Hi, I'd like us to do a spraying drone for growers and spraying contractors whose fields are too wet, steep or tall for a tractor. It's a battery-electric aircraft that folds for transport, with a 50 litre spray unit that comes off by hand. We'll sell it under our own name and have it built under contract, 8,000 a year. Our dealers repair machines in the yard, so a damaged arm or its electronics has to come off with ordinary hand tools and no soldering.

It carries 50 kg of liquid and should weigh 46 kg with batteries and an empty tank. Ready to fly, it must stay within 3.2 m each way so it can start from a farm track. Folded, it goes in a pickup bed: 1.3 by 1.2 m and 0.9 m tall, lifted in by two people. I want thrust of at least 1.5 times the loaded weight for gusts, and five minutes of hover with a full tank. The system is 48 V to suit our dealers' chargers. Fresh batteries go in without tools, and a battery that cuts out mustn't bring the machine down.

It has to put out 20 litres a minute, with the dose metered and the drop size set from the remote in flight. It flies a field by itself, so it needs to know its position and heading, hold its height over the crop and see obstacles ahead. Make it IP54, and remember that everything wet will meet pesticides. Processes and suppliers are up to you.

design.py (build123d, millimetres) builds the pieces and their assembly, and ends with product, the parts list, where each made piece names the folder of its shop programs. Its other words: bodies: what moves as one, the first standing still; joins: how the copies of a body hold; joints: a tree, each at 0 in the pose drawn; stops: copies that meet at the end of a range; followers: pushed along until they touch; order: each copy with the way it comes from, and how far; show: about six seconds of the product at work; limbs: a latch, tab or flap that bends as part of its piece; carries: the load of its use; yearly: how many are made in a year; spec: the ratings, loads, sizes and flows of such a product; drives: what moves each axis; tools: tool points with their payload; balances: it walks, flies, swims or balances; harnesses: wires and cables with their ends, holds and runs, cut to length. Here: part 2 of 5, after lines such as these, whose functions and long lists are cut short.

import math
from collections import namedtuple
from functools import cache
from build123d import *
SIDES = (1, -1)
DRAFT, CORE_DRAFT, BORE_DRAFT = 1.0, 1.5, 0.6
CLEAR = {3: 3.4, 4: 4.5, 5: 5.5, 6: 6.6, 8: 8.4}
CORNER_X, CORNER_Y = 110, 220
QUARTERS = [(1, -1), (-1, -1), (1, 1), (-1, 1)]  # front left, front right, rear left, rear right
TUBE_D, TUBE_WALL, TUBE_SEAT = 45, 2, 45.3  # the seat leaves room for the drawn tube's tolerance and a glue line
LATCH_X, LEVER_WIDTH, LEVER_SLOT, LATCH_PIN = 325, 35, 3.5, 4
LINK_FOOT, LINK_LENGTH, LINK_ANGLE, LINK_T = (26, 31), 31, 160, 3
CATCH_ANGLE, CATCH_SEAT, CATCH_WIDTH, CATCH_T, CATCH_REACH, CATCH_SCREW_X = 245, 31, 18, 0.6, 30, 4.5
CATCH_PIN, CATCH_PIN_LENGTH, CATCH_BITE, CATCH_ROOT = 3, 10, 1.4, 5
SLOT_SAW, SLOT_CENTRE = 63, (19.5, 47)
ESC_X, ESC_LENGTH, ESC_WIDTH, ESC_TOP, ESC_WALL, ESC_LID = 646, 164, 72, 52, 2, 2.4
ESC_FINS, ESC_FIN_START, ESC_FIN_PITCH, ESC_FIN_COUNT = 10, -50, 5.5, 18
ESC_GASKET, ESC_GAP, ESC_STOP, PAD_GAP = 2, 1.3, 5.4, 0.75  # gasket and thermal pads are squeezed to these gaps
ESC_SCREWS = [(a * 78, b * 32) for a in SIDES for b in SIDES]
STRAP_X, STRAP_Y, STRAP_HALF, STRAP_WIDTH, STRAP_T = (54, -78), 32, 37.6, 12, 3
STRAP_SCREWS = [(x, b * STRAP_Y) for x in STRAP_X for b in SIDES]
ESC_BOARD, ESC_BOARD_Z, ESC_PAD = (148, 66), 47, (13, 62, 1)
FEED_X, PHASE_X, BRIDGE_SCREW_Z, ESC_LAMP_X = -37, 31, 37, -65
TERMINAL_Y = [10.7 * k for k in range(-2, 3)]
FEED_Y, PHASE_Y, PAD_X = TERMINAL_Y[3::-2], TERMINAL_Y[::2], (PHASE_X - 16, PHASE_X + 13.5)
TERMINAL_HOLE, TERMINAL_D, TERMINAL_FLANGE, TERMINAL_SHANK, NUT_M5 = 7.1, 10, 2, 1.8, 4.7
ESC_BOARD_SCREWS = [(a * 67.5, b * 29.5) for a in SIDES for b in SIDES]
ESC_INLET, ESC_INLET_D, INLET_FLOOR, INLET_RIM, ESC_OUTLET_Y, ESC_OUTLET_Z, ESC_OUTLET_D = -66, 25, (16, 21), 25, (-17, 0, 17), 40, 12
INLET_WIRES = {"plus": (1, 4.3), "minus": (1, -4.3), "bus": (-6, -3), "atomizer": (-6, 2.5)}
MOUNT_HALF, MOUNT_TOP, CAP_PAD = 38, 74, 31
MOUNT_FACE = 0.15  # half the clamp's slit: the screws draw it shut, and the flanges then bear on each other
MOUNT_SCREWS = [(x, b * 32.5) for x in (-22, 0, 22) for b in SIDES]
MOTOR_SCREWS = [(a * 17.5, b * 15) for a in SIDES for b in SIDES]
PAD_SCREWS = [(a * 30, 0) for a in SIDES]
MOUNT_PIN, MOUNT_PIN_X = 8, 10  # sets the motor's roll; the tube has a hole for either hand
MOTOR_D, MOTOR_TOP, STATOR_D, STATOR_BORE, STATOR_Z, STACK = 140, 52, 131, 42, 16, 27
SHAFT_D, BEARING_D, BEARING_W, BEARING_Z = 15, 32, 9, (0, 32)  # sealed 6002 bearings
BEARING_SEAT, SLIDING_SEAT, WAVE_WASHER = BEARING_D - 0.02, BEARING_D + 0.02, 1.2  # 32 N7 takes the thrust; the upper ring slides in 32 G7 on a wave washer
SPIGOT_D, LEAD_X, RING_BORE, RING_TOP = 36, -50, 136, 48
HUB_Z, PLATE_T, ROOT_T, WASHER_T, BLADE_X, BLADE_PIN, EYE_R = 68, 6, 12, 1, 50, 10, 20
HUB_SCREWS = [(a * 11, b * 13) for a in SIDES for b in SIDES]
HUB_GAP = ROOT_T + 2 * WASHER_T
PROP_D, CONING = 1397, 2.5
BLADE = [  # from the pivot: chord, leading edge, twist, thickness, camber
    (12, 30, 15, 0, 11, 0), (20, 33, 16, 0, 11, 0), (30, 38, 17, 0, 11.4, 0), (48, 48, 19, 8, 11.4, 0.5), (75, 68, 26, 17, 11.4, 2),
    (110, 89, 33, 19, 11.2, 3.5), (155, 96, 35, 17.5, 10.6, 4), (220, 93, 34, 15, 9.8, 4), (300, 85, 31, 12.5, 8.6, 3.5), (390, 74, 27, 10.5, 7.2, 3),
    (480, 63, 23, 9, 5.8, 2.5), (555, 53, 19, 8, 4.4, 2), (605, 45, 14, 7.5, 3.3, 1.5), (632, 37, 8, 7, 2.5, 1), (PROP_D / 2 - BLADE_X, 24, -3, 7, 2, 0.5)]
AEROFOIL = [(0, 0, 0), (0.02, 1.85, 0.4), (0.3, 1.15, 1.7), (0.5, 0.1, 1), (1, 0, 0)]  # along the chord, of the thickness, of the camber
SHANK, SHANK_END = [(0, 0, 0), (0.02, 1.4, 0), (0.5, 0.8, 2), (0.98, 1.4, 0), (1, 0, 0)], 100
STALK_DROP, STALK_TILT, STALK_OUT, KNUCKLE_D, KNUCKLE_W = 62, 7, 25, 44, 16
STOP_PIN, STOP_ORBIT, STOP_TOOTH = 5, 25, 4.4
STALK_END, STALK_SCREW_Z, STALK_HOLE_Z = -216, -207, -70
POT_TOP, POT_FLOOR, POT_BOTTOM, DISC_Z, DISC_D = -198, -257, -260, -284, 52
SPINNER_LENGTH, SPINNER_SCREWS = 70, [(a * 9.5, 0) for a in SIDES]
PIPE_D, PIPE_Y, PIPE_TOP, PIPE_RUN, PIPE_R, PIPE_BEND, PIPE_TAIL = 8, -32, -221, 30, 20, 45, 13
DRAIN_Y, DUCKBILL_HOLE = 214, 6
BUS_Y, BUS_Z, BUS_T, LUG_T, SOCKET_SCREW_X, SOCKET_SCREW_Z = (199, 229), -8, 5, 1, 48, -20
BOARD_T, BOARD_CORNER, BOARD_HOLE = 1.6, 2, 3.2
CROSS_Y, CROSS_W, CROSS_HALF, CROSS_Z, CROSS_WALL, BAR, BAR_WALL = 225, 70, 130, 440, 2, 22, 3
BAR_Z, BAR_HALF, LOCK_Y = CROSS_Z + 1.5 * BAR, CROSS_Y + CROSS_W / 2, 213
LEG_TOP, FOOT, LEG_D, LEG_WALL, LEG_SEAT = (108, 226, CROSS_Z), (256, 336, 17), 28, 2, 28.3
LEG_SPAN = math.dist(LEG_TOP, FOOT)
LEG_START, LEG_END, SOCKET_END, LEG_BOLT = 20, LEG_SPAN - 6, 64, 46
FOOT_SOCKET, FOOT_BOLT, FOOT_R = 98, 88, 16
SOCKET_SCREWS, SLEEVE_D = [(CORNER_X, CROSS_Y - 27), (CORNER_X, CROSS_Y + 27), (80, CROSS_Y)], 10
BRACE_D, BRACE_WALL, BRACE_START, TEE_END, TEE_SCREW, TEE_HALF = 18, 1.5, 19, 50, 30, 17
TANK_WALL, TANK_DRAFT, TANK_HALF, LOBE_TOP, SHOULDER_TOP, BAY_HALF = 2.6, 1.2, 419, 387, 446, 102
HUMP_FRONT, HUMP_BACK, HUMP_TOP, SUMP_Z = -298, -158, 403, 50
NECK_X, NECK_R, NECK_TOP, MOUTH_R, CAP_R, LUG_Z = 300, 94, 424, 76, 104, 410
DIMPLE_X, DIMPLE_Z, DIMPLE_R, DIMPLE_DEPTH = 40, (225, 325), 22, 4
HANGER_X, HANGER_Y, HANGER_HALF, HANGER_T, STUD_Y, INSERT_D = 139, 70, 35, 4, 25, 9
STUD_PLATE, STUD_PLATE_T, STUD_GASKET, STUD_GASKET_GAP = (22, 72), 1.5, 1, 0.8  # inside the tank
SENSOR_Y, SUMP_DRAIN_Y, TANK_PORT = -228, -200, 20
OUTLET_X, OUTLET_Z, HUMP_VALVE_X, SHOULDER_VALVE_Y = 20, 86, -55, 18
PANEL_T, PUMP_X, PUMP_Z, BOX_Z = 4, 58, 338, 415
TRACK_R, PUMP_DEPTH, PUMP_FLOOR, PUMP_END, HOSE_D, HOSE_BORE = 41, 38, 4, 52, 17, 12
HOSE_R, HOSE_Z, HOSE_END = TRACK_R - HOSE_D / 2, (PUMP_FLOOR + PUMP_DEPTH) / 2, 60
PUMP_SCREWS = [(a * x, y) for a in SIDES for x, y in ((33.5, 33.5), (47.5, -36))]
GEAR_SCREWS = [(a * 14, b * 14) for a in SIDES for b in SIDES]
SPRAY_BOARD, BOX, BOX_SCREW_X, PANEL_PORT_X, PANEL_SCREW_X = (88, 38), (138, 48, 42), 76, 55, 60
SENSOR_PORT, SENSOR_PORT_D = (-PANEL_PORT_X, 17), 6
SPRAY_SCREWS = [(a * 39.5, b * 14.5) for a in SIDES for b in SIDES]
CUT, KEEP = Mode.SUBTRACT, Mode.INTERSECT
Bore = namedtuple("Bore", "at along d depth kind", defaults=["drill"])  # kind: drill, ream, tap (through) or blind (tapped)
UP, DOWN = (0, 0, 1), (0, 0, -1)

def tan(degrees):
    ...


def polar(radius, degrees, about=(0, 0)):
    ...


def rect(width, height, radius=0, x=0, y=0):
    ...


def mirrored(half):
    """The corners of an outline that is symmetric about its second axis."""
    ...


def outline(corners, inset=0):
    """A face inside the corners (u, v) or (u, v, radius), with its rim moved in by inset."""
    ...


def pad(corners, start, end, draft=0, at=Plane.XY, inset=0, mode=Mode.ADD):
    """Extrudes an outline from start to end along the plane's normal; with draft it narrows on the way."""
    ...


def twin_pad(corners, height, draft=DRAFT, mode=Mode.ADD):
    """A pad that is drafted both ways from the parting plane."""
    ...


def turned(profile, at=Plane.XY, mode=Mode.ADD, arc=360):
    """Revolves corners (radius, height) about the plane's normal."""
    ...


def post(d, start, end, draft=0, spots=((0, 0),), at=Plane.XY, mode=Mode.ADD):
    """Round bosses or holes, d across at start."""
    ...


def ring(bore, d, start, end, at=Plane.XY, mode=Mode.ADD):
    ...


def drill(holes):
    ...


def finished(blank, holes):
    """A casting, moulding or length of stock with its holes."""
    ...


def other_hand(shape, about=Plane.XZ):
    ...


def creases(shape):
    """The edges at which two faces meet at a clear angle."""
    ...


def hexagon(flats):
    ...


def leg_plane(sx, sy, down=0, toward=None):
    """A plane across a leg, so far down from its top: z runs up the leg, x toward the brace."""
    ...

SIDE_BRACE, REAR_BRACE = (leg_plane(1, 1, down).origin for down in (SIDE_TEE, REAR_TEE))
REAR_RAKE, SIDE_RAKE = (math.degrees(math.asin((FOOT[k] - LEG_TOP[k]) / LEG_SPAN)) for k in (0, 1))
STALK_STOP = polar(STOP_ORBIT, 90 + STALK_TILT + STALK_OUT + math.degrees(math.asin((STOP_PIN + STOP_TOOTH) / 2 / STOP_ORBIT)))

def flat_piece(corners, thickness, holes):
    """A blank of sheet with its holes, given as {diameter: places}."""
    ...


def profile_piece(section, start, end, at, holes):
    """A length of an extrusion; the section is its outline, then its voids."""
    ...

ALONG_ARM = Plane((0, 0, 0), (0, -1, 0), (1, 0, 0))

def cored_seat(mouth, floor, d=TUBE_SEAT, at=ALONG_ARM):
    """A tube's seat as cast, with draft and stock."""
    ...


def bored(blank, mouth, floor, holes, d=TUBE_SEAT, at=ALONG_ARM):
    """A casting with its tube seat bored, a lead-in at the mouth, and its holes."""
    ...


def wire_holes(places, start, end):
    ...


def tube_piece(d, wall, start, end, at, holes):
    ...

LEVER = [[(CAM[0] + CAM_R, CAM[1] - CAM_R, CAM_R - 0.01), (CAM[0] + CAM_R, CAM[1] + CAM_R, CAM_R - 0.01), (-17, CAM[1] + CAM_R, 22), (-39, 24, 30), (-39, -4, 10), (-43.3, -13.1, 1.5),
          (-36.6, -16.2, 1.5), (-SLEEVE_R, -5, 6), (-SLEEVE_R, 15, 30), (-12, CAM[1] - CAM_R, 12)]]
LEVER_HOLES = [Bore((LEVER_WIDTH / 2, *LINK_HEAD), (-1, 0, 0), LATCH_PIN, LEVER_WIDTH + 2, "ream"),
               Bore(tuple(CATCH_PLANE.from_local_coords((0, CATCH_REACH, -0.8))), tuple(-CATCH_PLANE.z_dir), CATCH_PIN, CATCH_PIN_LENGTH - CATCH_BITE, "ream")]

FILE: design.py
def make_latch_lever():
    """Its eccentric nose bears on two set screws in the sleeve, which take up tolerance and wear, and passes dead centre before the tail lies down."""
    with BuildPart() as lever:
        add(profile_piece(LEVER, -LEVER_WIDTH / 2, LEVER_WIDTH / 2, Plane.YZ, LEVER_HOLES))
        post(SLOT_SAW, -LEVER_SLOT / 2, LEVER_SLOT / 2, 0, [SLOT_CENTRE], Plane.YZ, CUT)
    return lever.part


LINK = [(-6, -6, 5.9), (4, -6, 4), (9, -4, 4), (LINK_LENGTH - 9, -4, 4), (LINK_LENGTH - 4, -6, 4), (LINK_LENGTH + 6, -6, 5.9)]
LINK += [(u, -v, r) for u, v, r in reversed(LINK)]
LINK_HOLES = {LATCH_PIN + 0.15: [(0, 0), (LINK_LENGTH, 0)]}


def make_latch_link():
    return flat_piece(LINK, LINK_T, LINK_HOLES)


CATCH = rect(CATCH_WIDTH, CATCH_REACH + 16, 4, 0, CATCH_REACH / 2 + 3)
CATCH_HOLES = {CLEAR[3]: [(a * CATCH_SCREW_X, 0) for a in SIDES], CATCH_PIN + 1.5: [(0, CATCH_REACH)]}


def make_latch_catch():
    # a leaf spring: the pin in the lever's tail runs on to it at 8 degrees and drops into its hole; a finger on its tip frees the lever
    return flat_piece(CATCH, CATCH_T, CATCH_HOLES)


# ---------------------------------------------------------------- motor controller

ESC_PLAN = rect(ESC_LENGTH + 2, ESC_WIDTH + 2, 6)
ESC_SIDE = ESC_WIDTH / 2 + 1 - (ESC_TOP - BRIDGE_SCREW_Z - 3) * tan(DRAFT)  # where the heads of the bridges' screws bear
CASE_HOLES = [*(Bore((x, y, ESC_TOP), DOWN, 3, 8, "blind") for x, y in ESC_SCREWS), *(Bore((x, y, 2), UP, 4, 10, "blind") for x, y in STRAP_SCREWS),
              *(Bore((x, y, ESC_BOARD_Z), DOWN, 3, 6, "blind") for x, y in ESC_BOARD_SCREWS),
              *(Bore((x, b * ESC_SIDE, BRIDGE_SCREW_Z), (0, -b, 0), 3.2, 3) for x in (FEED_X, PHASE_X) for b in SIDES),
              *(Bore((ESC_LENGTH / 2 + 1, y, ESC_OUTLET_Z), (-1, 0, 0), ESC_OUTLET_D, 4) for y in ESC_OUTLET_Y)]


def cast_controller_case():
    """A tub that sits astride the arm tube; the board lies on a step in each corner."""
    floor = 2 + ESC_WALL
    with BuildPart() as room:
        pad(ESC_PLAN, ESC_TOP, floor, 1.2, inset=ESC_WALL)
        post(TUBE_D + 2 * ESC_WALL, -90, 90, at=ALONG_ARM, mode=CUT)
        for spots, top in ((ESC_SCREWS, ESC_TOP), (ESC_BOARD_SCREWS, ESC_BOARD_Z)):
            for x, y in spots:
                length, reach = (20, 6.8) if top == ESC_TOP else (6, 0)
                pad(rect(length, 20, 2.8, x + math.copysign(reach, x), y + math.copysign(6.8, y)), top, floor - 0.2, -0.8, mode=CUT)
        for x, y in STRAP_SCREWS[:2]:
            pad(rect(8, 20, 3.5, x, y + math.copysign(6, y)), 18, floor - 0.2, -CORE_DRAFT, mode=CUT)
    with BuildPart() as case:
        pad(ESC_PLAN, ESC_TOP, 2, DRAFT)
        post(TUBE_D, -90, 90, at=ALONG_ARM, mode=CUT)
        add(room.part, mode=CUT)
        post(ESC_INLET_D, 12, 30, -3, [(ESC_INLET, 0)], mode=CUT)
        for side in SIDES:
            pad(rect(108, 4, 1, sum(STRAP_X) / 2, side * (ESC_WIDTH / 2 + 1.5)), 2, 16, DRAFT, mode=CUT)
    return case.part


def make_controller_case():
    return finished(cast_controller_case(), CASE_HOLES)


def make_inlet_seal():
    # a cup with a hole for each lead that rises from the arm into the controller
    r, (low, high) = ESC_INLET_D / 2, INLET_FLOOR
    with BuildPart() as seal:
        turned([(0, low), (r + 0.9, low), (r + 1.1, INLET_RIM), (r - 1.4, INLET_RIM), (r - 2, high), (0, high)])
        wire_holes(INLET_WIRES, low, high)
    return seal.part


NUT_SEAT = ESC_BOARD_Z - TERMINAL_FLANGE - LUG_T - NUT_M5
BRIDGE_WIDTH, BRIDGE_TOP, BRIDGE_BOTTOM = 11.4, NUT_SEAT + 3.2, BRIDGE_SCREW_Z - 3.2
BRIDGE_HALF = ESC_WIDTH / 2 + 1 - ESC_WALL - (ESC_TOP - BRIDGE_TOP) * tan(1.2)
BRIDGE_HOLES = [Bore((0, b * BRIDGE_HALF, BRIDGE_SCREW_Z), (0, -b, 0), 2.3, 8) for b in SIDES]


def mould_terminal_bridge():
    # holds the nuts under the cable lugs, so that each terminal is screwed from above, through the board
    with BuildPart() as bridge:
        pad(rect(BRIDGE_WIDTH, 2 * TERMINAL_Y[-1] + 12.6, 4.5), BRIDGE_TOP, BRIDGE_BOTTOM, 1.2)
        pad(rect(6.2, 2 * BRIDGE_HALF, 0.8), BRIDGE_TOP, BRIDGE_BOTTOM, 1.2)
        for y in TERMINAL_Y:
            pad([(v, y + u) for u, v in hexagon(8.1)], NUT_SEAT, BRIDGE_TOP, -DRAFT, mode=CUT)  # takes an ISO 4032 M5 nut
        post(6, NUT_SEAT, BRIDGE_BOTTOM + 2, DRAFT, [(0, y) for y in TERMINAL_Y], mode=CUT)
    return bridge.part


def make_terminal_bridge():
    return finished(mould_terminal_bridge(), BRIDGE_HOLES)


GASKET_WINDOW = mirrored([(73, -33.5, 1), (73, -27, 4), (79.5, -27, 1), (79.5, 27, 1), (73, 27, 4), (73, 33.5, 1)])
GASKET_HOLES = {ESC_STOP: ESC_SCREWS}


def make_controller_gasket():
    with BuildPart() as gasket:
        add(flat_piece(ESC_PLAN, ESC_GASKET, GASKET_HOLES))
        pad(GASKET_WINDOW, 0, ESC_GASKET, mode=CUT)
    return gasket.part


ESC_STAND = ESC_TOP + ESC_GAP - ESC_BOARD_Z - BOARD_T


def make_heat_sink():
    """The controller's lid; it presses two thermal pads on the back of the board, over the transistors."""
    with BuildPart() as sink:
        pad(ESC_PLAN, 0, ESC_LID, DRAFT)
        with BuildPart(mode=Mode.PRIVATE) as fin:
            pad(rect(2.1, ESC_WIDTH - 4, 1), ESC_LID, ESC_LID + ESC_FINS, 2)
        with Locations(*((ESC_FIN_START + ESC_FIN_PITCH * k, 0) for k in range(ESC_FIN_COUNT))):
            add(fin.part)
        for x in PAD_X:
            pad(rect(*ESC_PAD[:2], 1, x), PAD_GAP - ESC_STAND, 0, -3)
        post(ESC_STOP, 0, -ESC_GAP, 2, ESC_SCREWS)
        post(CLEAR[3] - 0.2, -ESC_GAP, ESC_LID, -3, ESC_SCREWS, mode=CUT)
        pad(rect(10, 14, 3, ESC_LAMP_X), 0, ESC_LID, -5, mode=CUT)
    return sink.part


def make_arm_lens():
    with BuildPart() as lens:
        pad(rect(27, 50, 6), 0, 12, 2)
        fillet(lens.edges().group_by(Axis.Z)[-1], 3.5)
        pad(rect(27, 50, 6), 0, 10, 3, inset=2, mode=CUT)
    return lens.part


def strap_piece(finger=()):
    with BuildPart() as strap:
        post(TUBE_D + 2 * STRAP_T, -10, 10, at=ALONG_ARM)
        pad(mirrored([(STRAP_HALF, -1), (STRAP_HALF - 0.08, -5)]), -10, 10, at=Plane.YZ)
        if finger:
            pad(finger, -10, 10, at=Plane.YZ)
        post(TUBE_D, -10, 10, at=ALONG_ARM, mode=CUT)
        pad(rect(STRAP_WIDTH, 300), -1, -60, DRAFT, mode=KEEP)
        post(CLEAR[4], -1, -5, DRAFT, [(0, b * STRAP_Y) for b in SIDES], mode=CUT)
        if finger:
            post(4, -45, -30, 2, [(0, -STRAP_Y)], mode=CUT)  # lets the key through
    return strap.part


def make_strap():
    return strap_piece()


FINGER = [(-6, -23), (-30, -35.5, 30), (-68, -36.2, 30), (-84, -43, 14), (-102, -40), (-101.5, -43.8), (-83.5, -47.4, 18), (-67, -41.2, 26), (-28.5, -41.4, 34), (-1.5, -24.5)]


def make_parking_hook():
    """The outer strap of a front arm, with a finger to which the folded rear arm can be tied."""
    return strap_piece(FINGER)


# ---------------------------------------------------------------- motor mount

def clamp_half(side):
    """The saddle and flanges of half a tube clamp, above or below the tube's axis."""
    post(TUBE_D + 7, -MOUNT_HALF, MOUNT_HALF, at=ALONG_ARM)
    pad(rect(2 * MOUNT_HALF, 90), side * MOUNT_FACE, side * 40, DRAFT, mode=KEEP)
    pad(rect(58, 77, 6), side * MOUNT_FACE, side * 6, DRAFT)


MOUNT_HOLES = [Bore((x, y, MOUNT_FACE), UP, 5, 13, "tap") for x, y in MOUNT_SCREWS]


def cast_motor_mount():
    tower = rect(56, 51, 9)
    with BuildPart() as mount:
        clamp_half(1)
        pad(tower, MOUNT_FACE, MOUNT_TOP, 0.7)
        post(11, 2, 12, 3, MOUNT_SCREWS)
        post(TUBE_D, -40, 40, at=ALONG_ARM, mode=CUT)
        pad(tower, MOUNT_FACE, MOUNT_TOP - 6, 1.2, inset=3.6, mode=CUT)
        post(3.8, MOUNT_FACE, 10, 2, MOUNT_SCREWS, mode=CUT)
        post(SPIGOT_D + 0.2, MOUNT_TOP, MOUNT_TOP - 6, -3, mode=CUT)
        post(CLEAR[6] - 0.2, MOUNT_TOP, MOUNT_TOP - 6, -3, MOTOR_SCREWS, mode=CUT)
    return mount.part


def make_motor_mount():
    return finished(cast_motor_mount(), MOUNT_HOLES)


MOUNT_CAP_HOLES = [*(Bore((x, y, -CAP_PAD), UP, 5, 10, "tap") for x, y in PAD_SCREWS), Bore((MOUNT_PIN_X, 0, -CAP_PAD), UP, MOUNT_PIN, 11, "ream")]


def cast_mount_cap():
    with BuildPart() as cap:
        clamp_half(-1)
        pad(rect(73, 29, 10), -15, -CAP_PAD, 2)
        post(TUBE_D, -40, 40, at=ALONG_ARM, mode=CUT)
        pad(mirrored([(30, -11.5, 2), (30, -5.5, 2), (24.5, -5.5, 3), (24.5, 5.5, 3), (30, 5.5, 2), (30, 11.5, 2)]), -CAP_PAD, -25.5, 4, mode=CUT)
        post(MOUNT_PIN + 7, -25, -CAP_PAD, 4, [(MOUNT_PIN_X, 0)])
        post(CLEAR[5] - 0.2, -MOUNT_FACE, -6, -3, MOUNT_SCREWS, mode=CUT)
    return cap.part


def make_mount_cap():
    return finished(cast_mount_cap(), MOUNT_CAP_HOLES)


def make_tip_bumper():
    """A hollow rubber block whose spigot plugs the arm tube; z runs outward."""
    plan = rect(50, 68, 10, 0, 9)
    with BuildPart() as bumper:
        pad(plan, 0, 42, 2)
        fillet(bumper.edges().group_by(Axis.Z)[-1], 6)
        for side in SIDES:
            pad(rect(6, 48, 2.5, side * 10, 9), 42, 44, 20)
        pad(rect(42, 18, 6, 0, 30), 0, 38, 2, mode=CUT)
        turned([(0, 1), (21, 1), (21, -13), (19.5, -16), (0, -16)])
        post(36, -16, 38, BORE_DRAFT, mode=CUT)
    return bumper.part


FIN_Y, FIN_DEPTH, FIN_HALF, FIN_TAPER, FIN_SKIN, FIN_FLANGE, FIN_PLUG = 26, 76, 12.7, 1.5, 2.4, 4.5, 10
FIN_BOSS, FIN_BOSS_Z = 13, CAP_PAD - STALK_DROP
FIN_HOLES = [Bore((0, b * FIN_BOSS, FIN_BOSS_Z), (0, -b, 0), CLEAR[5], 5) for b in SIDES]


def fin_body(inset):
    with BuildPart() as body:
        pad(mirrored([(24, 30), (22, -FIN_DEPTH, 19)]), -20, 20, at=Plane.XZ, inset=inset)
        pad(mirrored([(FIN_HALF + z * tan(FIN_TAPER), z) for z in (30, -FIN_DEPTH - 5)]), -40, 40, at=Plane.YZ, inset=inset, mode=KEEP)
        fillet([e for e in creases(body.part) if e.center().Z < 20], 7 - inset)
        split(bisect_by=Plane.XY, keep=Keep.BOTTOM)
    return body.part


def mould_antenna_fin():
    """A sheath for the antenna, under the motor mount."""
    with BuildPart() as fin:
        add(fin_body(0))
        pad(mirrored([(37, -FIN_Y - 14, 8), (37, -FIN_Y + 8, 8), (20, 0)]), 0, -FIN_FLANGE, DRAFT)
        for side in SIDES:
            turned([(0, 10.8), (14.5, 10.8), (13, FIN_BOSS), (0, FIN_BOSS)], Plane((0, 0, FIN_BOSS_Z), (1, 0, 0), (0, side, 0)))
        add(fin_body(FIN_SKIN), mode=CUT)
        post(CLEAR[5], 0, -FIN_FLANGE, DRAFT, [(x, -FIN_Y) for x, _ in PAD_SCREWS], mode=CUT)
    return fin.part


def make_antenna_fin():
    return finished(mould_antenna_fin(), FIN_HOLES)


# ---------------------------------------------------------------- motor and propeller

BASE_TOP = BEARING_Z[1] + BEARING_W
BASE_HOLES = [Bore((x, y, 0), UP, 6, 10, "blind") for x, y in MOTOR_SCREWS]


def motor_base(stock):
    """A vented dish with the bearing tube; stock is what the lathe takes off."""
    r, seat, tube, spigot = MOTOR_D / 2, BEARING_SEAT / 2, STATOR_BORE / 2, SPIGOT_D / 2
    upper, shoulder = SLIDING_SEAT / 2, BEARING_Z[1] - WAVE_WASHER
    if stock:
        bore = [(seat - 0.4, BASE_TOP), (seat - 0.9, shoulder + stock), (13.6, shoulder + stock), (13, 20),
                (13.6, BEARING_W - stock), (seat - 1, BEARING_W - stock), (seat - 0.4, -3)]
    else:
        bore = [(upper + 0.4, BASE_TOP), (upper, BASE_TOP - 0.4), (upper, shoulder), (14, shoulder), (14, BEARING_W), (seat, BEARING_W), (seat, -2.6), (seat + 0.4, -3)]
    with BuildPart() as base:
        turned([(spigot + stock, -3), (spigot + 1.5 * stock, -stock), (36 - 2 * stock, -stock), (38, 1), (r - 0.25, 1, 3), (r, 13), (r - 2, 13),
                (r - 2.6, 3.5, 1), (24, 3.5, 1.5), (23, STATOR_Z + stock), (tube + 2.2 * stock, STATOR_Z + stock), (tube + stock, BASE_TOP), *bore])
        post(11.5, 2, STATOR_Z - 0.5, 3, MOTOR_SCREWS)
        pad(rect(12, 1.4, 0, 0, r - 0.7), 13, 9, BORE_DRAFT)  # a flat where the gate is trimmed
        if stock:
            post(4.6, -stock, 12, 2, MOTOR_SCREWS, mode=CUT)
        for k in range(8):
            pad(rect(18, 27, 6, LEAD_X), 0, 4, -5, Plane.XY.rotated((0, 0, 45 * k)), mode=CUT)
    return base.part


def make_motor_base():
    return finished(motor_base(0), BASE_HOLES)


BELL_HOLES = [Bore((x, y, HUB_Z), DOWN, 6, 13, "blind") for x, y in HUB_SCREWS]


def motor_bell(stock):
    """The vented top of the rotor, with a hub for the shaft and four posts for the propeller."""
    r, bore, skirt = MOTOR_D / 2, SHAFT_D / 2, RING_BORE / 2
    hole = [(bore - 0.3, HUB_Z + stock), (bore - 0.9, MOTOR_TOP - 3), (bore - 0.4, BASE_TOP - stock)] if stock else [(bore, HUB_Z), (bore, BASE_TOP)]
    with BuildPart() as bell:
        turned([(10, BASE_TOP - stock), (10.6, MOTOR_TOP - 3), (skirt - 2.4, MOTOR_TOP - 3), (skirt - 2, RING_TOP - 4), (skirt + stock, RING_TOP - 4), (skirt + 1.5 * stock, RING_TOP - stock),
                (r, RING_TOP - stock), (r - 0.1, MOTOR_TOP, 1.8), (13.4, MOTOR_TOP), (13, HUB_Z + stock), *hole])
        post(12, MOTOR_TOP - 1, HUB_Z + stock, 2, HUB_SCREWS)
        if stock:
            post(4.6, HUB_Z + stock, MOTOR_TOP + 2, 2, HUB_SCREWS, mode=CUT)
        for k in range(10):
            pad([(*polar(radius, 36 * k + turn), 3) for radius, turn in ((36, -10), (61, -13), (61, 13), (36, 10))], MOTOR_TOP - 3, MOTOR_TOP, -5, mode=CUT)
    return bell.part


def make_motor_bell():
    return finished(motor_bell(0), BELL_HOLES)


SHAFT_HEAD, SHAFT_FIT, JOURNAL, SHAFT_FOOT = 19.9, SHAFT_D + 0.04, SHAFT_D + 0.01, 0.3
SHAFT_HOLES = [Bore((0, 0, SHAFT_FOOT), UP, 6, 16, "blind"), Bore((0, 0, HUB_Z + 5), DOWN, 8, 46)]  # drilled to save weight


def make_motor_shaft():
    # journals 15 k6 for the 6002 bearings; the head centres the lower clamp plate
    r, top = JOURNAL / 2, HUB_Z + 5
    with BuildPart() as shaft:
        turned([(0, SHAFT_FOOT), (r - 0.5, SHAFT_FOOT), (r, SHAFT_FOOT + 1), (r, BASE_TOP + 1), (SHAFT_FIT / 2, BASE_TOP + 2), (SHAFT_FIT / 2, HUB_Z),
                (SHAFT_HEAD / 2, HUB_Z), (SHAFT_HEAD / 2, top), (0, top)])
        drill(SHAFT_HOLES)
    return shaft.part


CLAMP_PLATE = mirrored([(20, -23, 20), (BLADE_X + 17, -16, 15), (BLADE_X + 17, 16, 15), (20, 23, 20)])
CLAMP_PUNCHED = {CLEAR[6]: HUB_SCREWS, 20.1: [(0, 0)]}
CLAMP_HOLES = [Bore((a * BLADE_X, 0, PLATE_T), DOWN, BLADE_PIN, PLATE_T + 2, "ream") for a in SIDES]


def make_clamp_plate():
    return finished(flat_piece(CLAMP_PLATE, PLATE_T, CLAMP_PUNCHED), CLAMP_HOLES)


def make_hub_spacer():
    with BuildPart() as spacer:
        pad(rect(36, 42, 7), 0, HUB_GAP, CORE_DRAFT)
        pad(mirrored([(4.5, -17.5, 2), (4.5, -6.5, 5), (14.5, -6.5, 2), (14.5, 6.5, 2), (4.5, 6.5, 5), (4.5, 17.5, 2)]), HUB_GAP, 0, 2.5, mode=CUT)
        post(CLEAR[6] - 0.2, 0, HUB_GAP, -2.5, HUB_SCREWS, mode=CUT)
    return spacer.part


def make_hub_cap():
    """A saddle over the clamp plates; z = 0 lies on the upper plate."""
    with BuildPart() as cap:
        pad(rect(38, 58, 9), -36, 4, 2)
        pad(rect(11, 50, 4), 3, 11, 12)
        pad(rect(70, 50.4), -36, 0, 2, mode=CUT)
        pad(rect(5.5, 42, 2), -1, 8, 8, mode=CUT)
        post(CLEAR[6], 0, 4, -3, HUB_SCREWS, mode=CUT)
    return cap.part


def blade_rows(count=54):
    """The blade's table at even steps, on cubics that never overshoot it."""
    rates = [[(v - u) / (b[0] - a[0]) for u, v in zip(a, b)] for a, b in zip(BLADE, BLADE[1:])]
    slopes = [rates[0], *([2 * p * q / (p + q) if p * q > 0 else 0 for p, q in zip(a, b)] for a, b in zip(rates, rates[1:])), rates[-1]]
    rows = []
    for step in range(count):
        x = BLADE[0][0] + (BLADE[-1][0] - BLADE[0][0]) * step / (count - 1)
        k = sum(row[0] < x for row in BLADE[1:-1])
        span = BLADE[k + 1][0] - BLADE[k][0]
        t = (x - BLADE[k][0]) / span
        rows.append([(1 - t) ** 2 * ((1 + 2 * t) * a + t * span * p) + t * t * ((3 - 2 * t) * b + (t - 1) * span * q) for a, b, p, q in zip(*BLADE[k:k + 2], *slopes[k:k + 2])])
    return rows


def blended(x, aerofoil, shank):
    """The points of a section so far from the pivot, where the shank runs out into the aerofoil."""
    share = max(1 - (x / SHANK_END) ** 2, 0) ** 2
    return [[a + share * (b - a) for a, b in zip(*points)] for points in zip(aerofoil, shank)]


def blade_line(row, side):
    """Control points of the back (1), the camber line (0) or the face (-1) of a blade section."""
    x, chord, lead, twist, thickness, camber = row
    rise = max(x - BLADE[2][0], 0) * tan(CONING)
    return [(x, lead - u * chord, rise + (lead - u * chord) * tan(twist) + c * camber + side * (0.5 + t * (thickness - 1) / 2)) for u, t, c in blended(x, AEROFOIL, SHANK)]


CORE_SKIN, CORE_START, CORE_GATE = 3.1, -16.5, (3, 3)
CORE_ROWS = (0, 2, 4, 6, 9, 13, 19, 27, 35, 43)
CORE_SECTION = [(0.045, 0), (0.15, 1), (0.4, 0.85), (0.72, 0)]  # along the chord, and of the core's thickness
CORE_SHANK = [(0.12, 0), (0.22, 1), (0.78, 1), (0.88, 0)]


@cache
def make_blade_core_ccw():
    # the first of two shots, so that no wall of the thick, solid blade is moulded in one
    sections = []
    for row in (blade_rows()[k] for k in CORE_ROWS):
        camber, swell = Edge.make_bezier(*blade_line(row, 0)), max(0.535 * row[4] - CORE_SKIN - 0.5, 0.3)
        back, face = ([camber @ u + Vector(0, 0, side * (0.5 + t * swell)) for u, t in blended(row[0], CORE_SECTION, CORE_SHANK)] for side in SIDES)
        sections.append(Face(Wire.make_polygon(back + face[::-1])))
    bore, rim, half = BLADE_PIN / 2 + CORE_SKIN, EYE_R - CORE_SKIN, ROOT_T / 2 - CORE_SKIN
    pips = [(-(bore + rim) / 2, 0, 0), *(Edge.make_bezier(*blade_line(row, 0)) @ 0.3 for row in blade_rows()[3:CORE_ROWS[-1]:6])]
    with BuildPart() as core:
        for pip in pips:  # they hold it in the middle of the second mould
            turned([(0, -8), (1.5, -8), (2, 0), (1.5, 8), (0, 8)], Plane(pip))
        add(whole_blade(), mode=KEEP)
        loft(sections, ruled=True)
        turned([(bore, 0), (bore + 0.1, half), (rim - 0.1, half), (rim, 0), (rim - 0.1, -half), (bore + 0.1, -half)])  # it runs round the bolt
        twin_pad(rect(PROP_D, 200, 0, CORE_START + PROP_D / 2), 60, mode=KEEP)
    return core.part


def make_blade_core_cw():
    return other_hand(make_blade_core_ccw())


@cache
def whole_blade():
    sections = []
    for row in blade_rows():
        back, face = blade_line(row, 1), blade_line(row, -1)[::-1]
        sections.append(Face(Wire([Edge.make_bezier(*back), Edge.make_line(back[-1], face[0]), Edge.make_bezier(*face), Edge.make_line(face[-1], back[0])])))
    half = ROOT_T / 2
    eye = [(BLADE_PIN / 2 + 0.05, 0), (BLADE_PIN / 2 + 0.15, half), (EYE_R - 0.3, half), (EYE_R, 0)]
    with BuildPart() as blade:
        loft(sections)
        turned([*eye, *((r, -z) for r, z in eye[-2:0:-1])], Plane.XY.rotated((0, 0, 180)))
        twin_pad(rect(2, 5, 0, -19.05), 2.5)
    return blade.part


@cache
def blade_insert():
    """The core as it lies in the second mould, with the stub of its gate."""
    with BuildPart() as insert:
        add(make_blade_core_ccw())
        pad(rect(*CORE_GATE), CORE_START - 0.1, CORE_START + 1, at=Plane.YZ)
    return insert.part


@cache
def make_blade_ccw():
    with BuildPart() as blade:
        add(whole_blade())
        add(blade_insert(), mode=CUT)
    return blade.part


def make_blade_cw():
    return other_hand(make_blade_ccw())


# ---------------------------------------------------------------- stalks and atomizers

def knuckle(at):
    """Half of the stalk's pivot: a cup whose back is the friction face."""
    post(KNUCKLE_D, 0.5, KNUCKLE_W, 2, at=at)
    turned([(11, 4.5), (KNUCKLE_D / 2 - 4, 4.5), (KNUCKLE_D / 2 - 3.4, KNUCKLE_W), (10.4, KNUCKLE_W)], at, CUT)
    post(CLEAR[8], 0.5, KNUCKLE_W, -2, at=at, mode=CUT)


BRACKET_HOLES = [*(Bore((a * STALK_STOP[0], 0.5, STALK_STOP[1]), (0, 1, 0), STOP_PIN, 8, "ream") for a in SIDES),
                 *(Bore((x, y, STALK_DROP - CAP_PAD), DOWN, CLEAR[5], 6) for x, y in PAD_SCREWS)]


def cast_stalk_bracket():
    """About the pivot; the knuckle lies toward +y. The stop pin goes into whichever of its two holes lies inboard."""
    top = STALK_DROP - CAP_PAD
    with BuildPart() as bracket:
        pad(rect(72, 5, 0, 0, top - 2.5), -0.5, -15, 2, Plane.XZ)
        pad(rect(72, 5, 0, 0, top - 2.5), -0.5, 14, 2, Plane.XZ)
        pad(rect(70, 20, 0, 0, 0.5), top - 2, top)
        pad(mirrored([(20.5, 6), (23.5, top - 2)]), -0.5, -7, 2, Plane.XZ)
        pad(rect(4, 8, 0, 0, top - 7), -0.5, -14, 2, Plane.XZ)
        knuckle(Plane.ZX)
    return bracket.part


def make_stalk_bracket():
    return finished(cast_stalk_bracket(), BRACKET_HOLES)


STALK_TOP, STALK_R = -25, 17
STALK_FOOT_R = STALK_R + (STALK_TOP - STALK_END) * tan(BORE_DRAFT)
STALK_HOLES = [Bore((0, -STALK_R - 1, STALK_HOLE_Z), (0, 1, 0), 12, 6), *(Bore((a * STALK_FOOT_R, 0, STALK_SCREW_Z), (-a, 0, 0), 4, 5) for a in SIDES)]


def mould_stalk():
    with BuildPart() as stalk:
        turned([(0, STALK_TOP + 1), (STALK_R, STALK_TOP, 3), (STALK_FOOT_R, STALK_END), (0, STALK_END)])
        pad(mirrored([(15, -12), (14, STALK_TOP - 2)]), 0.5, 4, 2, Plane.XZ)
        for x, depth in ((-9, 11), (0, 14), (9, 11)):
            pad(rect(3.4, 10, 0, x, STALK_TOP + 3), 0.5, depth, 2, Plane.XZ)
        pad(rect(STOP_TOOTH, 6, 0, 0, STOP_ORBIT - 2), 0.5, 9, DRAFT, Plane.XZ)
        knuckle(Plane.XZ)
        pad(hexagon(13.2), 6, KNUCKLE_W, -DRAFT, Plane.XZ, mode=CUT)  # holds the head of an ISO 4017 M8 bolt
        post(2 * STALK_FOOT_R - 5, STALK_END, STALK_TOP - 3, BORE_DRAFT, mode=CUT)
    return stalk.part


def make_stalk():
    return finished(mould_stalk(), STALK_HOLES)


POT_R, PIPE_LUG_TOP, PIPE_LUG_BOTTOM = STALK_FOOT_R + 3.2, -238, -250
POT_HOLES = [*(Bore((a * POT_R, 0, STALK_SCREW_Z), (-a, 0, 0), 3.2, 4) for a in SIDES), Bore((0, PIPE_Y, PIPE_LUG_BOTTOM), UP, PIPE_D + 0.1, 13)]


def cast_atomizer_housing():
    """The disc motor is screwed to its floor, and sheds its heat through it to the downwash and the feed pipe."""
    seat = STALK_FOOT_R + 0.2
    with BuildPart() as pot:
        turned([(0, POT_TOP), (POT_R, POT_TOP), (POT_R - 0.25, STALK_END - 3), (18.4, STALK_END - 7), (17.6, POT_BOTTOM, 3), (0, POT_BOTTOM)])
        pad(rect(8, 1.4, 0, 0, POT_R - 0.7), POT_TOP, POT_TOP - 3, BORE_DRAFT)  # a flat where the gate is trimmed
        pad(rect(4.4, 7.4, 0, 0, -19.7), POT_TOP, PIPE_LUG_BOTTOM, BORE_DRAFT)
        post(19, PIPE_LUG_TOP, PIPE_LUG_BOTTOM, 3, [(0, PIPE_Y)])
        pad(rect(3.4, 4, 0, 0, PIPE_Y + 9), PIPE_LUG_TOP, PIPE_LUG_BOTTOM, BORE_DRAFT)
        post(18.4, PIPE_LUG_TOP, POT_TOP, -BORE_DRAFT, [(0, PIPE_Y)], mode=CUT)
        turned([(0, POT_TOP), (seat + 0.2, POT_TOP), (seat, STALK_END), (15.6, STALK_END), (14.8, POT_FLOOR), (5.5, POT_FLOOR), (5.4, POT_BOTTOM), (0, POT_BOTTOM)], mode=CUT)
        post(CLEAR[3], POT_BOTTOM, POT_FLOOR, -3, SPINNER_SCREWS, mode=CUT)
        post(PIPE_D - 1.5, PIPE_LUG_TOP, PIPE_LUG_BOTTOM, -3, [(0, PIPE_Y)], mode=CUT)
    return pot.part


def make_atomizer_housing():
    return finished(cast_atomizer_housing(), POT_HOLES)


def make_feed_pipe():
    """Lays the liquid on the disc, 5 mm above it."""
    with BuildPart() as pipe:
        with BuildLine(Plane.YZ):
            run = Line((PIPE_Y, PIPE_TOP), (PIPE_Y, PIPE_TOP - PIPE_RUN))
            bend = CenterArc((PIPE_Y + PIPE_R, PIPE_TOP - PIPE_RUN), PIPE_R, 180, PIPE_BEND)
            Line(bend @ 1, bend @ 1 + (bend % 1) * PIPE_TAIL)
        with BuildSketch(Plane((0, PIPE_Y, PIPE_TOP))):
            Circle(PIPE_D / 2)
            Circle(PIPE_D / 2 - 0.5, mode=CUT)
        sweep()
    return pipe.part


def d_shaft(d, flat, start, end, mode=Mode.ADD):
    """A round shaft or hole with one flat, so far from its axis."""
    with BuildSketch(Plane.XY.offset(start)) as section:
        Circle(d / 2)
        with Locations((flat + d / 2, 0)):
            Rectangle(d, d, mode=CUT)
    extrude(section.sketch, end - start, mode=mode)

def make_spray_disc():
    """A shallow dish, driven by the shaft's flat; its radial ribs break the film into threads."""
    r = DISC_D / 2
    with BuildPart() as disc:
        turned([(0, 0), (r - 8, 0), (r, 2), (r - 0.03, 3.4), (r - 8.2, 2), (6.4, 2), (6.2, 9), (0, 9)])
        d_shaft(8.05, 3.05, 2, 9, CUT)
        post(CLEAR[4], 0, 2, mode=CUT)
        with BuildPart(mode=Mode.PRIVATE) as rib:
            pad(rect(5.5, 1.2, 0, r - 3.6), 1.9, 4.6, 2)
        with PolarLocations(0, 24):
            add(rib.part)
    return disc.part


# ---------------------------------------------------------------- leg frame of the spray module

CROSS_BAR = [rect(CROSS_W, BAR, 2), rect(CROSS_W - 2 * CROSS_WALL, BAR - 2 * CROSS_WALL)]
CROSS_HOLES = [  # a sleeve drops through each upper hole, so that its screw can't crush the tube
    *(Bore((a * x, y - CROSS_Y, b * BAR / 2), (0, 0, -b), d, CROSS_WALL + 1) for a in SIDES for x, y in SOCKET_SCREWS for b, d in zip(SIDES, (SLEEVE_D + 0.2, CLEAR[6]))),
    *(Bore((a * PANEL_SCREW_X, CROSS_W / 2, 0), (0, -1, 0), 6, CROSS_WALL + 1) for a in SIDES)]
SIDE_BAR = [rect(BAR, BAR, 2), rect(BAR - 2 * BAR_WALL, BAR - 2 * BAR_WALL)]
SIDE_BAR_HOLES = [  # +x is outboard
    *(Bore((0, a * y, BAR / 2), DOWN, CLEAR[6], BAR + 1) for a in SIDES for _, y in SOCKET_SCREWS[:2]),
    *(Bore((BAR / 2, a * LOCK_Y, 0), (-1, 0, 0), 8.2, BAR + 1) for a in SIDES),
    *(Bore((BAR / 2, a * HANGER_Y, 0), (-1, 0, 0), INSERT_D, BAR_WALL + 1) for a in SIDES)]


def make_cross_bar():
    return profile_piece(CROSS_BAR, -CROSS_HALF, CROSS_HALF, Plane.YZ, CROSS_HOLES)


def make_side_bar():
    return profile_piece(SIDE_BAR, -BAR_HALF, BAR_HALF, Plane.XZ, SIDE_BAR_HOLES)


SOCKET_FACE = Plane(leg_plane(1, 1).location.inverse() * Pos(0, 0, CROSS_Z))  # the cross bar's underside, seen from the leg
SOCKET_FLAT, SOCKET_NOSE = 19, 34
SOCKET_HOLES = [*(Bore(tuple(SOCKET_FACE.from_local_coords(spot)), tuple(-SOCKET_FACE.z_dir), 6, 9, "tap") for spot in SOCKET_SCREWS),
                Bore((SOCKET_FLAT, 0, -LEG_BOLT), (-1, 0, 0), 5.2, 2 * SOCKET_FLAT + 1)]


def cast_leg_socket():
    """For the rear left and front right leg; z runs up the leg."""
    flange = [(70, 216, 6), (102, 190, 6), (130, 190, 6), (134, 226, 20), (130, 260, 6), (102, 260, 6), (70, 234, 6)]
    with BuildPart() as socket:
        post(35, -SOCKET_END, 12, -1.2)
        pad(rect(2 * (SOCKET_FLAT - (SOCKET_END - LEG_BOLT + 4) * tan(0.8)), 11, 2), -SOCKET_END, 12, -0.8)
        split(bisect_by=SOCKET_FACE.offset(-1), keep=Keep.BOTTOM)
        loft([SOCKET_FACE * outline(flange), Pos(0, 0, -7.5) * (SOCKET_FACE * outline(flange, 0.4))], ruled=True)
        split(bisect_by=Plane((SOCKET_NOSE, 0, 10), z_dir=(1, 0, -tan(0.5))), keep=Keep.BOTTOM)
        cored_seat(-SOCKET_END, -LEG_START, LEG_SEAT, Plane.XY)
        post(23.5, -LEG_START - 1, 14, 2, mode=CUT)
    return socket.part


@cache
def make_leg_socket_a():
    return bored(cast_leg_socket(), -SOCKET_END, -LEG_START, SOCKET_HOLES, LEG_SEAT, Plane.XY)


def make_leg_socket_b():
    return other_hand(make_leg_socket_a())


LEG_HOLES = [Bore((LEG_D / 2, 0, z), (-1, 0, 0), d, LEG_D + 1) for z, d in ((-LEG_BOLT, 5.2), (FOOT_BOLT - LEG_SPAN, 4.2))]


def make_leg():
    return tube_piece(LEG_D, LEG_WALL, -LEG_END, -LEG_START, Plane.XY, LEG_HOLES)


def branch_plane(rake):
    """Across the brace or the foot that leaves a leg so many degrees above square."""
    x, z = polar(1, rake)
    return Plane((0, 0, 0), (z, 0, -x), (x, 0, z))


FOOT_HOLES = [Bore((FOOT_R, 0, FOOT_BOLT), (-1, 0, 0), 4.2, 2 * FOOT_R + 1)]


def mould_foot():
    """A rubber skid that lies fore and aft, with a socket for the leg."""
    r, half = FOOT[2], 52
    with BuildPart() as foot:
        turned([(0, -half), (r, -half, 13), (r, half, 13), (0, half)], branch_plane(SIDE_RAKE))
        turned([(0, 0), (16.2, 0), (16.6, 10), (FOOT_R - 0.1, FOOT_SOCKET, 1), (0, FOOT_SOCKET)])
        post(LEG_D - 0.7, LEG_SPAN - LEG_END, FOOT_SOCKET, mode=CUT)
        for side in SIDES:
            post(15, -35, 6 + side * 7, DRAFT, [(side * 30, 0)], mode=CUT)  # cored from below
    return foot.part


def make_foot():
    return finished(mould_foot(), FOOT_HOLES)


TEE_SEATS, TEE_EAR, TEE_GAP, ACROSS_TEE = (7, 12.4), 20.5, 0.5, Plane((0, 0, 0), (1, 0, 0), (0, 1, 0))


def tee_screws(rake):
    return [(-TEE_EAR, 0), polar(TEE_SCREW, rake)]


@cache
def tee_half(rake):
    """Half of the clamp that joins a brace to a leg: one bolt passes behind the leg, the other through the brace."""
    branch, upright = branch_plane(rake), Plane.XY.rotated((0, 0, -90))
    with BuildPart() as tee:
        turned([(0, -TEE_HALF - 1), (LEG_D / 2 + 3.2, -TEE_HALF - 1), (LEG_D / 2 + 3.2, TEE_HALF + 1), (0, TEE_HALF + 1)], upright)
        pad(rect(60, 2 * TEE_HALF), TEE_GAP, 20, DRAFT, ACROSS_TEE, mode=KEEP)
        post(BRACE_D + 6.4, 5, TEE_END + 1, at=branch)
        split(bisect_by=Plane(branch.z_dir * TEE_END, z_dir=branch.z_dir + Vector(0, tan(DRAFT), 0)), keep=Keep.BOTTOM)
        for (x, z), seat in zip(tee_screws(rake), TEE_SEATS):
            pad(rect(10, 10, 3.5, x, -z), TEE_GAP, seat, DRAFT, ACROSS_TEE)
            post(CLEAR[4], TEE_GAP, seat, BORE_DRAFT, [(x, -z)], ACROSS_TEE, CUT)
        split(bisect_by=ACROSS_TEE.offset(TEE_GAP))
        post(LEG_D, -30, 30, at=upright, mode=CUT)
        post(BRACE_D, 0, TEE_END + 2, at=branch, mode=CUT)
    return tee.part


def make_side_tee_a():
    return tee_half(SIDE_RAKE)


def make_side_tee_b():
    return other_hand(tee_half(SIDE_RAKE))


def make_rear_tee_a():
    return tee_half(REAR_RAKE)


def make_rear_tee_b():
    return other_hand(tee_half(REAR_RAKE))


def brace_holes(half):
    return [Bore((0, BRACE_D / 2, a * (half - TEE_SCREW)), (0, -1, 0), 4.2, BRACE_D + 1) for a in SIDES]


REAR_BRACE_PLANE = Plane((0, REAR_BRACE.Y, REAR_BRACE.Z), leg_plane(1, 1, 0, (-1, 0, 0)).y_dir.cross(Vector(1, 0, 0)), (1, 0, 0))
PANEL_WAY = REAR_BRACE_PLANE.to_local_coords(REAR_BRACE_PLANE.origin + Vector(0, 1, 0))
SIDE_BRACE_HOLES = brace_holes(SIDE_BRACE.Y)
BRACE_SLEEVE = (7, 18)  # stands on the far wall, so that the panel's screw can't crush the brace
BRACE_SLEEVE_FOOT = BRACE_D / 2 - math.sqrt((BRACE_D / 2 - BRACE_WALL) ** 2 - (BRACE_SLEEVE[0] / 2) ** 2)
REAR_BRACE_HOLES = [*brace_holes(REAR_BRACE.X), *(Bore(tuple(PANEL_WAY * (b * BRACE_D / 2) + Vector(0, 0, a * PANEL_SCREW_X)), tuple(PANEL_WAY * -b), d, 4)
                                                  for a in SIDES for b, d in zip(SIDES, (BRACE_SLEEVE[0] + 0.2, CLEAR[4])))]


def make_side_brace():
    return tube_piece(BRACE_D, BRACE_WALL, BRACE_START - SIDE_BRACE.Y, SIDE_BRACE.Y - BRACE_START, Plane.XY, SIDE_BRACE_HOLES)


def make_rear_brace():
    return tube_piece(BRACE_D, BRACE_WALL, BRACE_START - REAR_BRACE.X, REAR_BRACE.X - BRACE_START, Plane.XY, REAR_BRACE_HOLES)


# ---------------------------------------------------------------- tank

KEEL_Z, LOBE_SLOPE, TRUNK_Z, TRUNK_FALL = 146, 19, 114, 5


def make_tank_saddle():
    """A rubber block on the side brace, under the lobe; x runs up the lobe's slope."""
    reach = (KEEL_Z + SIDE_BRACE.X * tan(LOBE_SLOPE) - SIDE_BRACE.Z) * math.cos(math.radians(LOBE_SLOPE))
    with BuildPart() as saddle:
        pad(mirrored([(13, -13, 12), (15, reach + 0.4, 2)]), -20, 20)
        post(BRACE_D - 0.5, -20, 20, mode=CUT)
    return saddle.part


def tank_body(inset):
    """The tank's skin, or with inset the room inside it: a trunk under the batteries, a hump that ends in the sump, and two lobes."""
    lean = tan(TANK_DRAFT)
    with BuildPart() as trunk:
        pad([(-252, 60), (0, 60), (262, 200, 30), (262, 307, 28), (-252, 313, 28)], -200, 200, at=Plane.YZ, inset=inset)
        pad(mirrored([(0, 0, 150), (200, 62), (200, 300)]), -400, 400, at=Plane((0, 0, TRUNK_Z), (1, 0, 0), (0, -1, -tan(TRUNK_FALL))), inset=inset, mode=KEEP)
        for side in SIDES:
            post(2 * (2200 - inset), 0, 500, at=Plane((side * (139 - 2200), 0, 0), (0, 1, 0), UP), mode=KEEP)
        fillet(creases(trunk.part), 24 - inset)
    with BuildPart() as hump:
        pad(rect(400, HUMP_BACK - HUMP_FRONT, 0, 0, (HUMP_BACK + HUMP_FRONT) / 2), 0, 500, inset=inset)
        faces = [((0, SENSOR_Y, HUMP_TOP), (0, -lean, 1)), ((0, -180, SUMP_Z), (0, -lean, -1)), ((0, HUMP_FRONT, 125), (0, -75, -62))]
        faces += [face for a in SIDES for face in (((a * 99, -180, 0), (a, -lean, 0)), ((a * 38, -180, SUMP_Z), (a * 0.8, -lean, -0.6)))]
        for spot, way in faces:
            split(bisect_by=Plane(spot, z_dir=way).offset(-inset), keep=Keep.BOTTOM)
        fillet(creases(hump.part), 20 - inset)
    with BuildPart() as lobes:
        front = mirrored([(0, KEEL_Z, 100), (440, KEEL_Z + 440 * tan(LOBE_SLOPE)), (440, LOBE_TOP), (190, LOBE_TOP, 12), (168, SHOULDER_TOP, 20),
                          (BAY_HALF, SHOULDER_TOP, 22), (BAY_HALF, 250, 22)])
        pad(front, -30, 160, TANK_DRAFT, Plane.XZ, inset - 30 * lean)
        pad([(TANK_HALF, 60), (-TANK_HALF, 60), (-TANK_HALF, -112, 116), (-175, -142, 200), (175, -142, 200), (TANK_HALF, -112, 116)], 0, 500, inset=inset, mode=KEEP)
        fillet([e for e in creases(lobes.part) if e.bounding_box().min.Y < 29], 14 - inset)
        split(bisect_by=Plane.XZ)
        mirror(about=Plane.XZ)
    with BuildPart() as body:
        add(trunk.part)
        for part in (hump.part, lobes.part):
            add(part)
            fillet(creases(body.part), 6 + inset)
        for side in SIDES:
            r, flare = NECK_R - inset, LOBE_TOP + 1.2 - inset * tan(34)
            turned([(0, flare - 7), (r + 10, flare - 7), (r + 10, flare - 4), (r, flare, 4 + inset), (r, NECK_TOP - inset, 6 - inset), (0, NECK_TOP - inset)], Plane((side * NECK_X, 0, 0)))
            r, (low, high) = DIMPLE_R + inset, DIMPLE_Z
            turned([(0, low - inset), (r, low - inset, r - 1), (r, high + inset, r - 1), (0, high + inset)], Plane((side * DIMPLE_X, HUMP_FRONT + DIMPLE_DEPTH - DIMPLE_R, 0)), CUT)
    return body.part


def hanger_plane(sx, sy):
    """On the tank's shoulder, under a hanger's bolt in the side bar; x points outboard."""
    normal = Vector(0, sy * tan(TANK_DRAFT), 1).normalized()
    bolt = Vector(sx * HANGER_X, sy * HANGER_Y, BAR_Z)
    return Plane(bolt - normal * (bolt - Vector(0, 0, SHOULDER_TOP)).dot(normal), (sx, 0, 0), normal)


SENSOR_PLANE = Plane((0, SENSOR_Y, HUMP_TOP), (1, 0, 0), (0, -tan(TANK_DRAFT), 1))
OUTLET_PLANES = [Plane((a * OUTLET_X, HUMP_BACK, OUTLET_Z), (-1, 0, 0), (0, 1, 0)) for a in SIDES]
VALVE_PLANES = [Plane(SENSOR_PLANE.location * Pos(HUMP_VALVE_X, 0)), *(Plane(hanger_plane(a, 1).location * Pos(0, SHOULDER_VALVE_Y - HANGER_Y)) for a in SIDES)]
DRAIN_PLANE = Plane((0, SUMP_DRAIN_Y, SUMP_Z - (SUMP_DRAIN_Y + 180) * tan(TANK_DRAFT)), (1, 0, 0), (0, -tan(TANK_DRAFT), -1))
PORT_PLANES = [SENSOR_PLANE, *OUTLET_PLANES, *VALVE_PLANES, DRAIN_PLANE]
STUD_PLANES = [Plane(hanger_plane(*quarter).location * Pos(0, b * STUD_Y)) for quarter in QUARTERS for b in SIDES]
TANK_HOLES = [Bore(tuple(at.origin), tuple(-at.z_dir), d, 5) for planes, d in ((STUD_PLANES, CLEAR[6]), (PORT_PLANES, TANK_PORT)) for at in planes]
LUG_ARC = 24


def lug_planes(x=0, lead=0):
    """Where the four bayonet lugs of a neck or a cap begin."""
    return [Plane((x, 0, 0), (*polar(1, 90 * k - LUG_ARC / 2 - lead), 0), UP) for k in range(4)]


@cache
def tank_skin():
    with BuildPart() as skin:
        add(tank_body(0))
        for at in lug_planes(NECK_X) + lug_planes(-NECK_X):
            turned([(NECK_R - 1, LUG_Z), (NECK_R + 4, LUG_Z), (NECK_R + 4, LUG_Z + 2.5), (NECK_R - 1, LUG_Z + 3.2)], at, arc=LUG_ARC)
    return skin.part


def make_tank():
    with BuildPart() as tank:
        add(tank_skin())
        post(2 * MOUTH_R, NECK_TOP - 6, NECK_TOP + 1, 0, [(a * NECK_X, 0) for a in SIDES], mode=CUT)
        drill(TANK_HOLES)
        add(tank_body(TANK_WALL), mode=CUT)
        bore = NECK_R - TANK_WALL
        for at in lug_planes(NECK_X) + lug_planes(-NECK_X):  # the wall dips behind each lug
            turned([(bore - 0.2, LUG_Z - 3), (bore + 0.6, LUG_Z + 1), (bore - 0.2, LUG_Z + 5.5)], at, CUT, LUG_ARC)
    return tank.part


CAP_ROOF, CAP_BORE = 3.7, NECK_R + 1.2  # the cap's underside above the neck; ribs and catches clear a neck that is 1% oversize
CAP_LEAD, CAP_DETENT = 10, 0.3  # degrees of ramp ahead of each lug, and the crest behind which the seal's spring locks it
CAP_WINDOW = [(CAP_BORE, LUG_Z - NECK_TOP - 2.6), (CAP_R - 3.95, LUG_Z - NECK_TOP - 2.6), (CAP_R - 3.6, CAP_ROOF + 3), (CAP_BORE - 0.5, CAP_ROOF + 3)]


def make_tank_cap():
    """A bayonet cap; z = 0 is the top of the neck. Eight ribs centre it, a groove holds the seal, and each lug has a window above it and a stop behind it."""
    lug = LUG_Z - NECK_TOP
    with BuildPart() as cap:
        turned([(13, -6), (15.2, -6), (15.5, CAP_ROOF), (CAP_R - 4.4, CAP_ROOF), (CAP_R - 4, lug - 3), (CAP_R - 1, lug - 3), (CAP_R - 1.4, CAP_ROOF + 3, 2), (13.2, CAP_ROOF + 3)])
        for d, side in zip(SEAL[1::-1], SIDES):
            turned([(d / 2 + side * u, z) for u, z in ((-0.3, CAP_ROOF), (-0.2, 0.8), (1.4, 0.8), (1.6, CAP_ROOF))])
        turned([(88, CAP_ROOF + 2), (88.6, CAP_ROOF + 5, 0.8), (91, CAP_ROOF + 5, 0.8), (91.6, CAP_ROOF + 2)])
        for turn in (90 * k + skew for k in range(4) for skew in (28, 58)):
            pad(rect(5.4, 2.2, 0, CAP_BORE + 2.7), CAP_ROOF, -10, BORE_DRAFT, Plane.XY.rotated((0, 0, turn)))
        for at in lug_planes(lead=CAP_LEAD):
            turned(CAP_WINDOW, at, CUT, CAP_LEAD + LUG_ARC)
            with BuildPart(mode=Mode.PRIVATE) as catch:
                turned([(CAP_BORE, lug - 3), (CAP_R - 3, lug - 3), (CAP_R - 3, lug + 1), (CAP_BORE, lug + 1)], at, arc=CAP_LEAD + LUG_ARC)
                pad([(-1, lug - 4), (60, lug - 4), (60, lug), (16, lug), (13.5, lug + CAP_DETENT), (-1, lug - 2.1)], 70, CAP_R, at=Plane(at.origin, at.y_dir, at.x_dir), mode=KEEP)
            add(catch.part)
            pad(rect(5.8, 3, 0, CAP_BORE + 2.9), CAP_ROOF, lug, BORE_DRAFT, at.rotated((0, 0, CAP_LEAD + LUG_ARC + 1.6)))
        with BuildPart(mode=Mode.PRIVATE) as grip:
            pad(rect(3, 4, 0.7, CAP_R - 1.5), lug - 3, CAP_ROOF, DRAFT)
        with PolarLocations(0, 24):
            add(grip.part)
    return cap.part


SEAL = (167, 176, 5)  # bore, outside and thickness; soft sponge, 20 kPa when squeezed by a quarter


def make_cap_seal():
    with BuildPart() as seal:
        ring(*SEAL[:2], 0, SEAL[2])
    return seal.part


VENT_TOP = 9


def make_vent_plug():
    """Carries a duckbill valve, which lets air in and no liquid out."""
    with BuildPart() as plug:
        turned([(DUCKBILL_HOLE / 2, VENT_TOP), (22, VENT_TOP, 3), (23, 0), (13.8, 0), (13.7, -9), (12, -11), (9, -11), (8.5, 5), (DUCKBILL_HOLE / 2, 5)])
        pad(rect(24, 18, 5, -28), 0, 4, DRAFT)
    return plug.part


HANGER_RISE = (BAR_Z - hanger_plane(1, 1).origin.Z) / math.cos(math.radians(TANK_DRAFT))
HANGER_BACK = CORNER_X + BAR / 2 + 1 - HANGER_X
HANGER = [[(HANGER_BACK, 0, 1), (10, 0, 1), (10, HANGER_T, 1), (HANGER_BACK + HANGER_T, HANGER_T, 4), (HANGER_BACK + HANGER_T, HANGER_RISE + 10, 1), (HANGER_BACK, HANGER_RISE + 10, 1)]]
STUDS = [(0, b * STUD_Y) for b in SIDES]
HANGER_HOLES = [*(Bore((x, y, 0), UP, CLEAR[6], HANGER_T + 1) for x, y in STUDS), Bore((HANGER_BACK, 0, HANGER_RISE), (1, 0, 0), CLEAR[6], HANGER_T + 1)]
BACKING, BACKING_HOLES, BACKING_GASKET_HOLES = rect(*STUD_PLATE, 8), {6: STUDS}, {5.5: STUDS}
BACKING_Z = -TANK_WALL - STUD_GASKET_GAP - STUD_PLATE_T


def make_stud_plate():
    # goes in through the filler; the tank's roof lies on it and is clamped between it and the hanger
    return flat_piece(BACKING, STUD_PLATE_T, BACKING_HOLES)


def make_stud_gasket():
    return flat_piece(BACKING, STUD_GASKET, BACKING_GASKET_HOLES)


def make_tank_hanger():
    return profile_piece(HANGER, -HANGER_HALF, HANGER_HALF, Plane.XZ, HANGER_HOLES)


# ---------------------------------------------------------------- pumps and spray controller

PANEL_SCREWS = [(a * PANEL_SCREW_X, z) for z in (CROSS_Z + BAR / 2, REAR_BRACE.Z) for a in SIDES]
PANEL = mirrored([(72, REAR_BRACE.Z - 10, 6), (72, 270, 10), (114, 292, 6), (114, 376, 6), (84, 396, 10), (84, CROSS_Z + BAR - 2, 6)])
PANEL_PUNCHED = {
    CLEAR[4]: [*PANEL_SCREWS[:2], *((a * PUMP_X + x, PUMP_Z + y) for a in SIDES for x, y in GEAR_SCREWS)],
    22.1: [(a * PUMP_X, PUMP_Z) for a in SIDES], 12: [(a * PANEL_PORT_X, BOX_Z) for a in SIDES], 44: [(a * 28, 256) for a in SIDES],
    SENSOR_PORT_D: [(SENSOR_PORT[0], BOX_Z + SENSOR_PORT[1])]}
PANEL_HOLES = [
    *(Bore((x, y, PANEL_T), DOWN, 4, PANEL_T + 1, "tap") for x, y in
      (*PANEL_SCREWS[2:], *((a * BOX_SCREW_X, BOX_Z) for a in SIDES), *((a * PUMP_X + x, PUMP_Z + y) for a in SIDES for x, y in PUMP_SCREWS))),
    *(Bore((x, BOX_Z + y, PANEL_T), DOWN, 3, PANEL_T + 1, "tap") for x, y in SPRAY_SCREWS)]


def make_pump_panel():
    return finished(flat_piece(PANEL, PANEL_T, PANEL_PUNCHED), PANEL_HOLES)


CHAMBER = mirrored([(TRACK_R, 4 - PUMP_END, 1), (TRACK_R, TRACK_R, TRACK_R - 0.05)])


def hose_notch(side):
    r = HOSE_D / 2 - 0.2
    return [(side * HOSE_R + u, *rest) for u, *rest in mirrored([(r - 0.2, HOSE_Z - r, r - 0.3), (r + 0.3, PUMP_DEPTH)])]
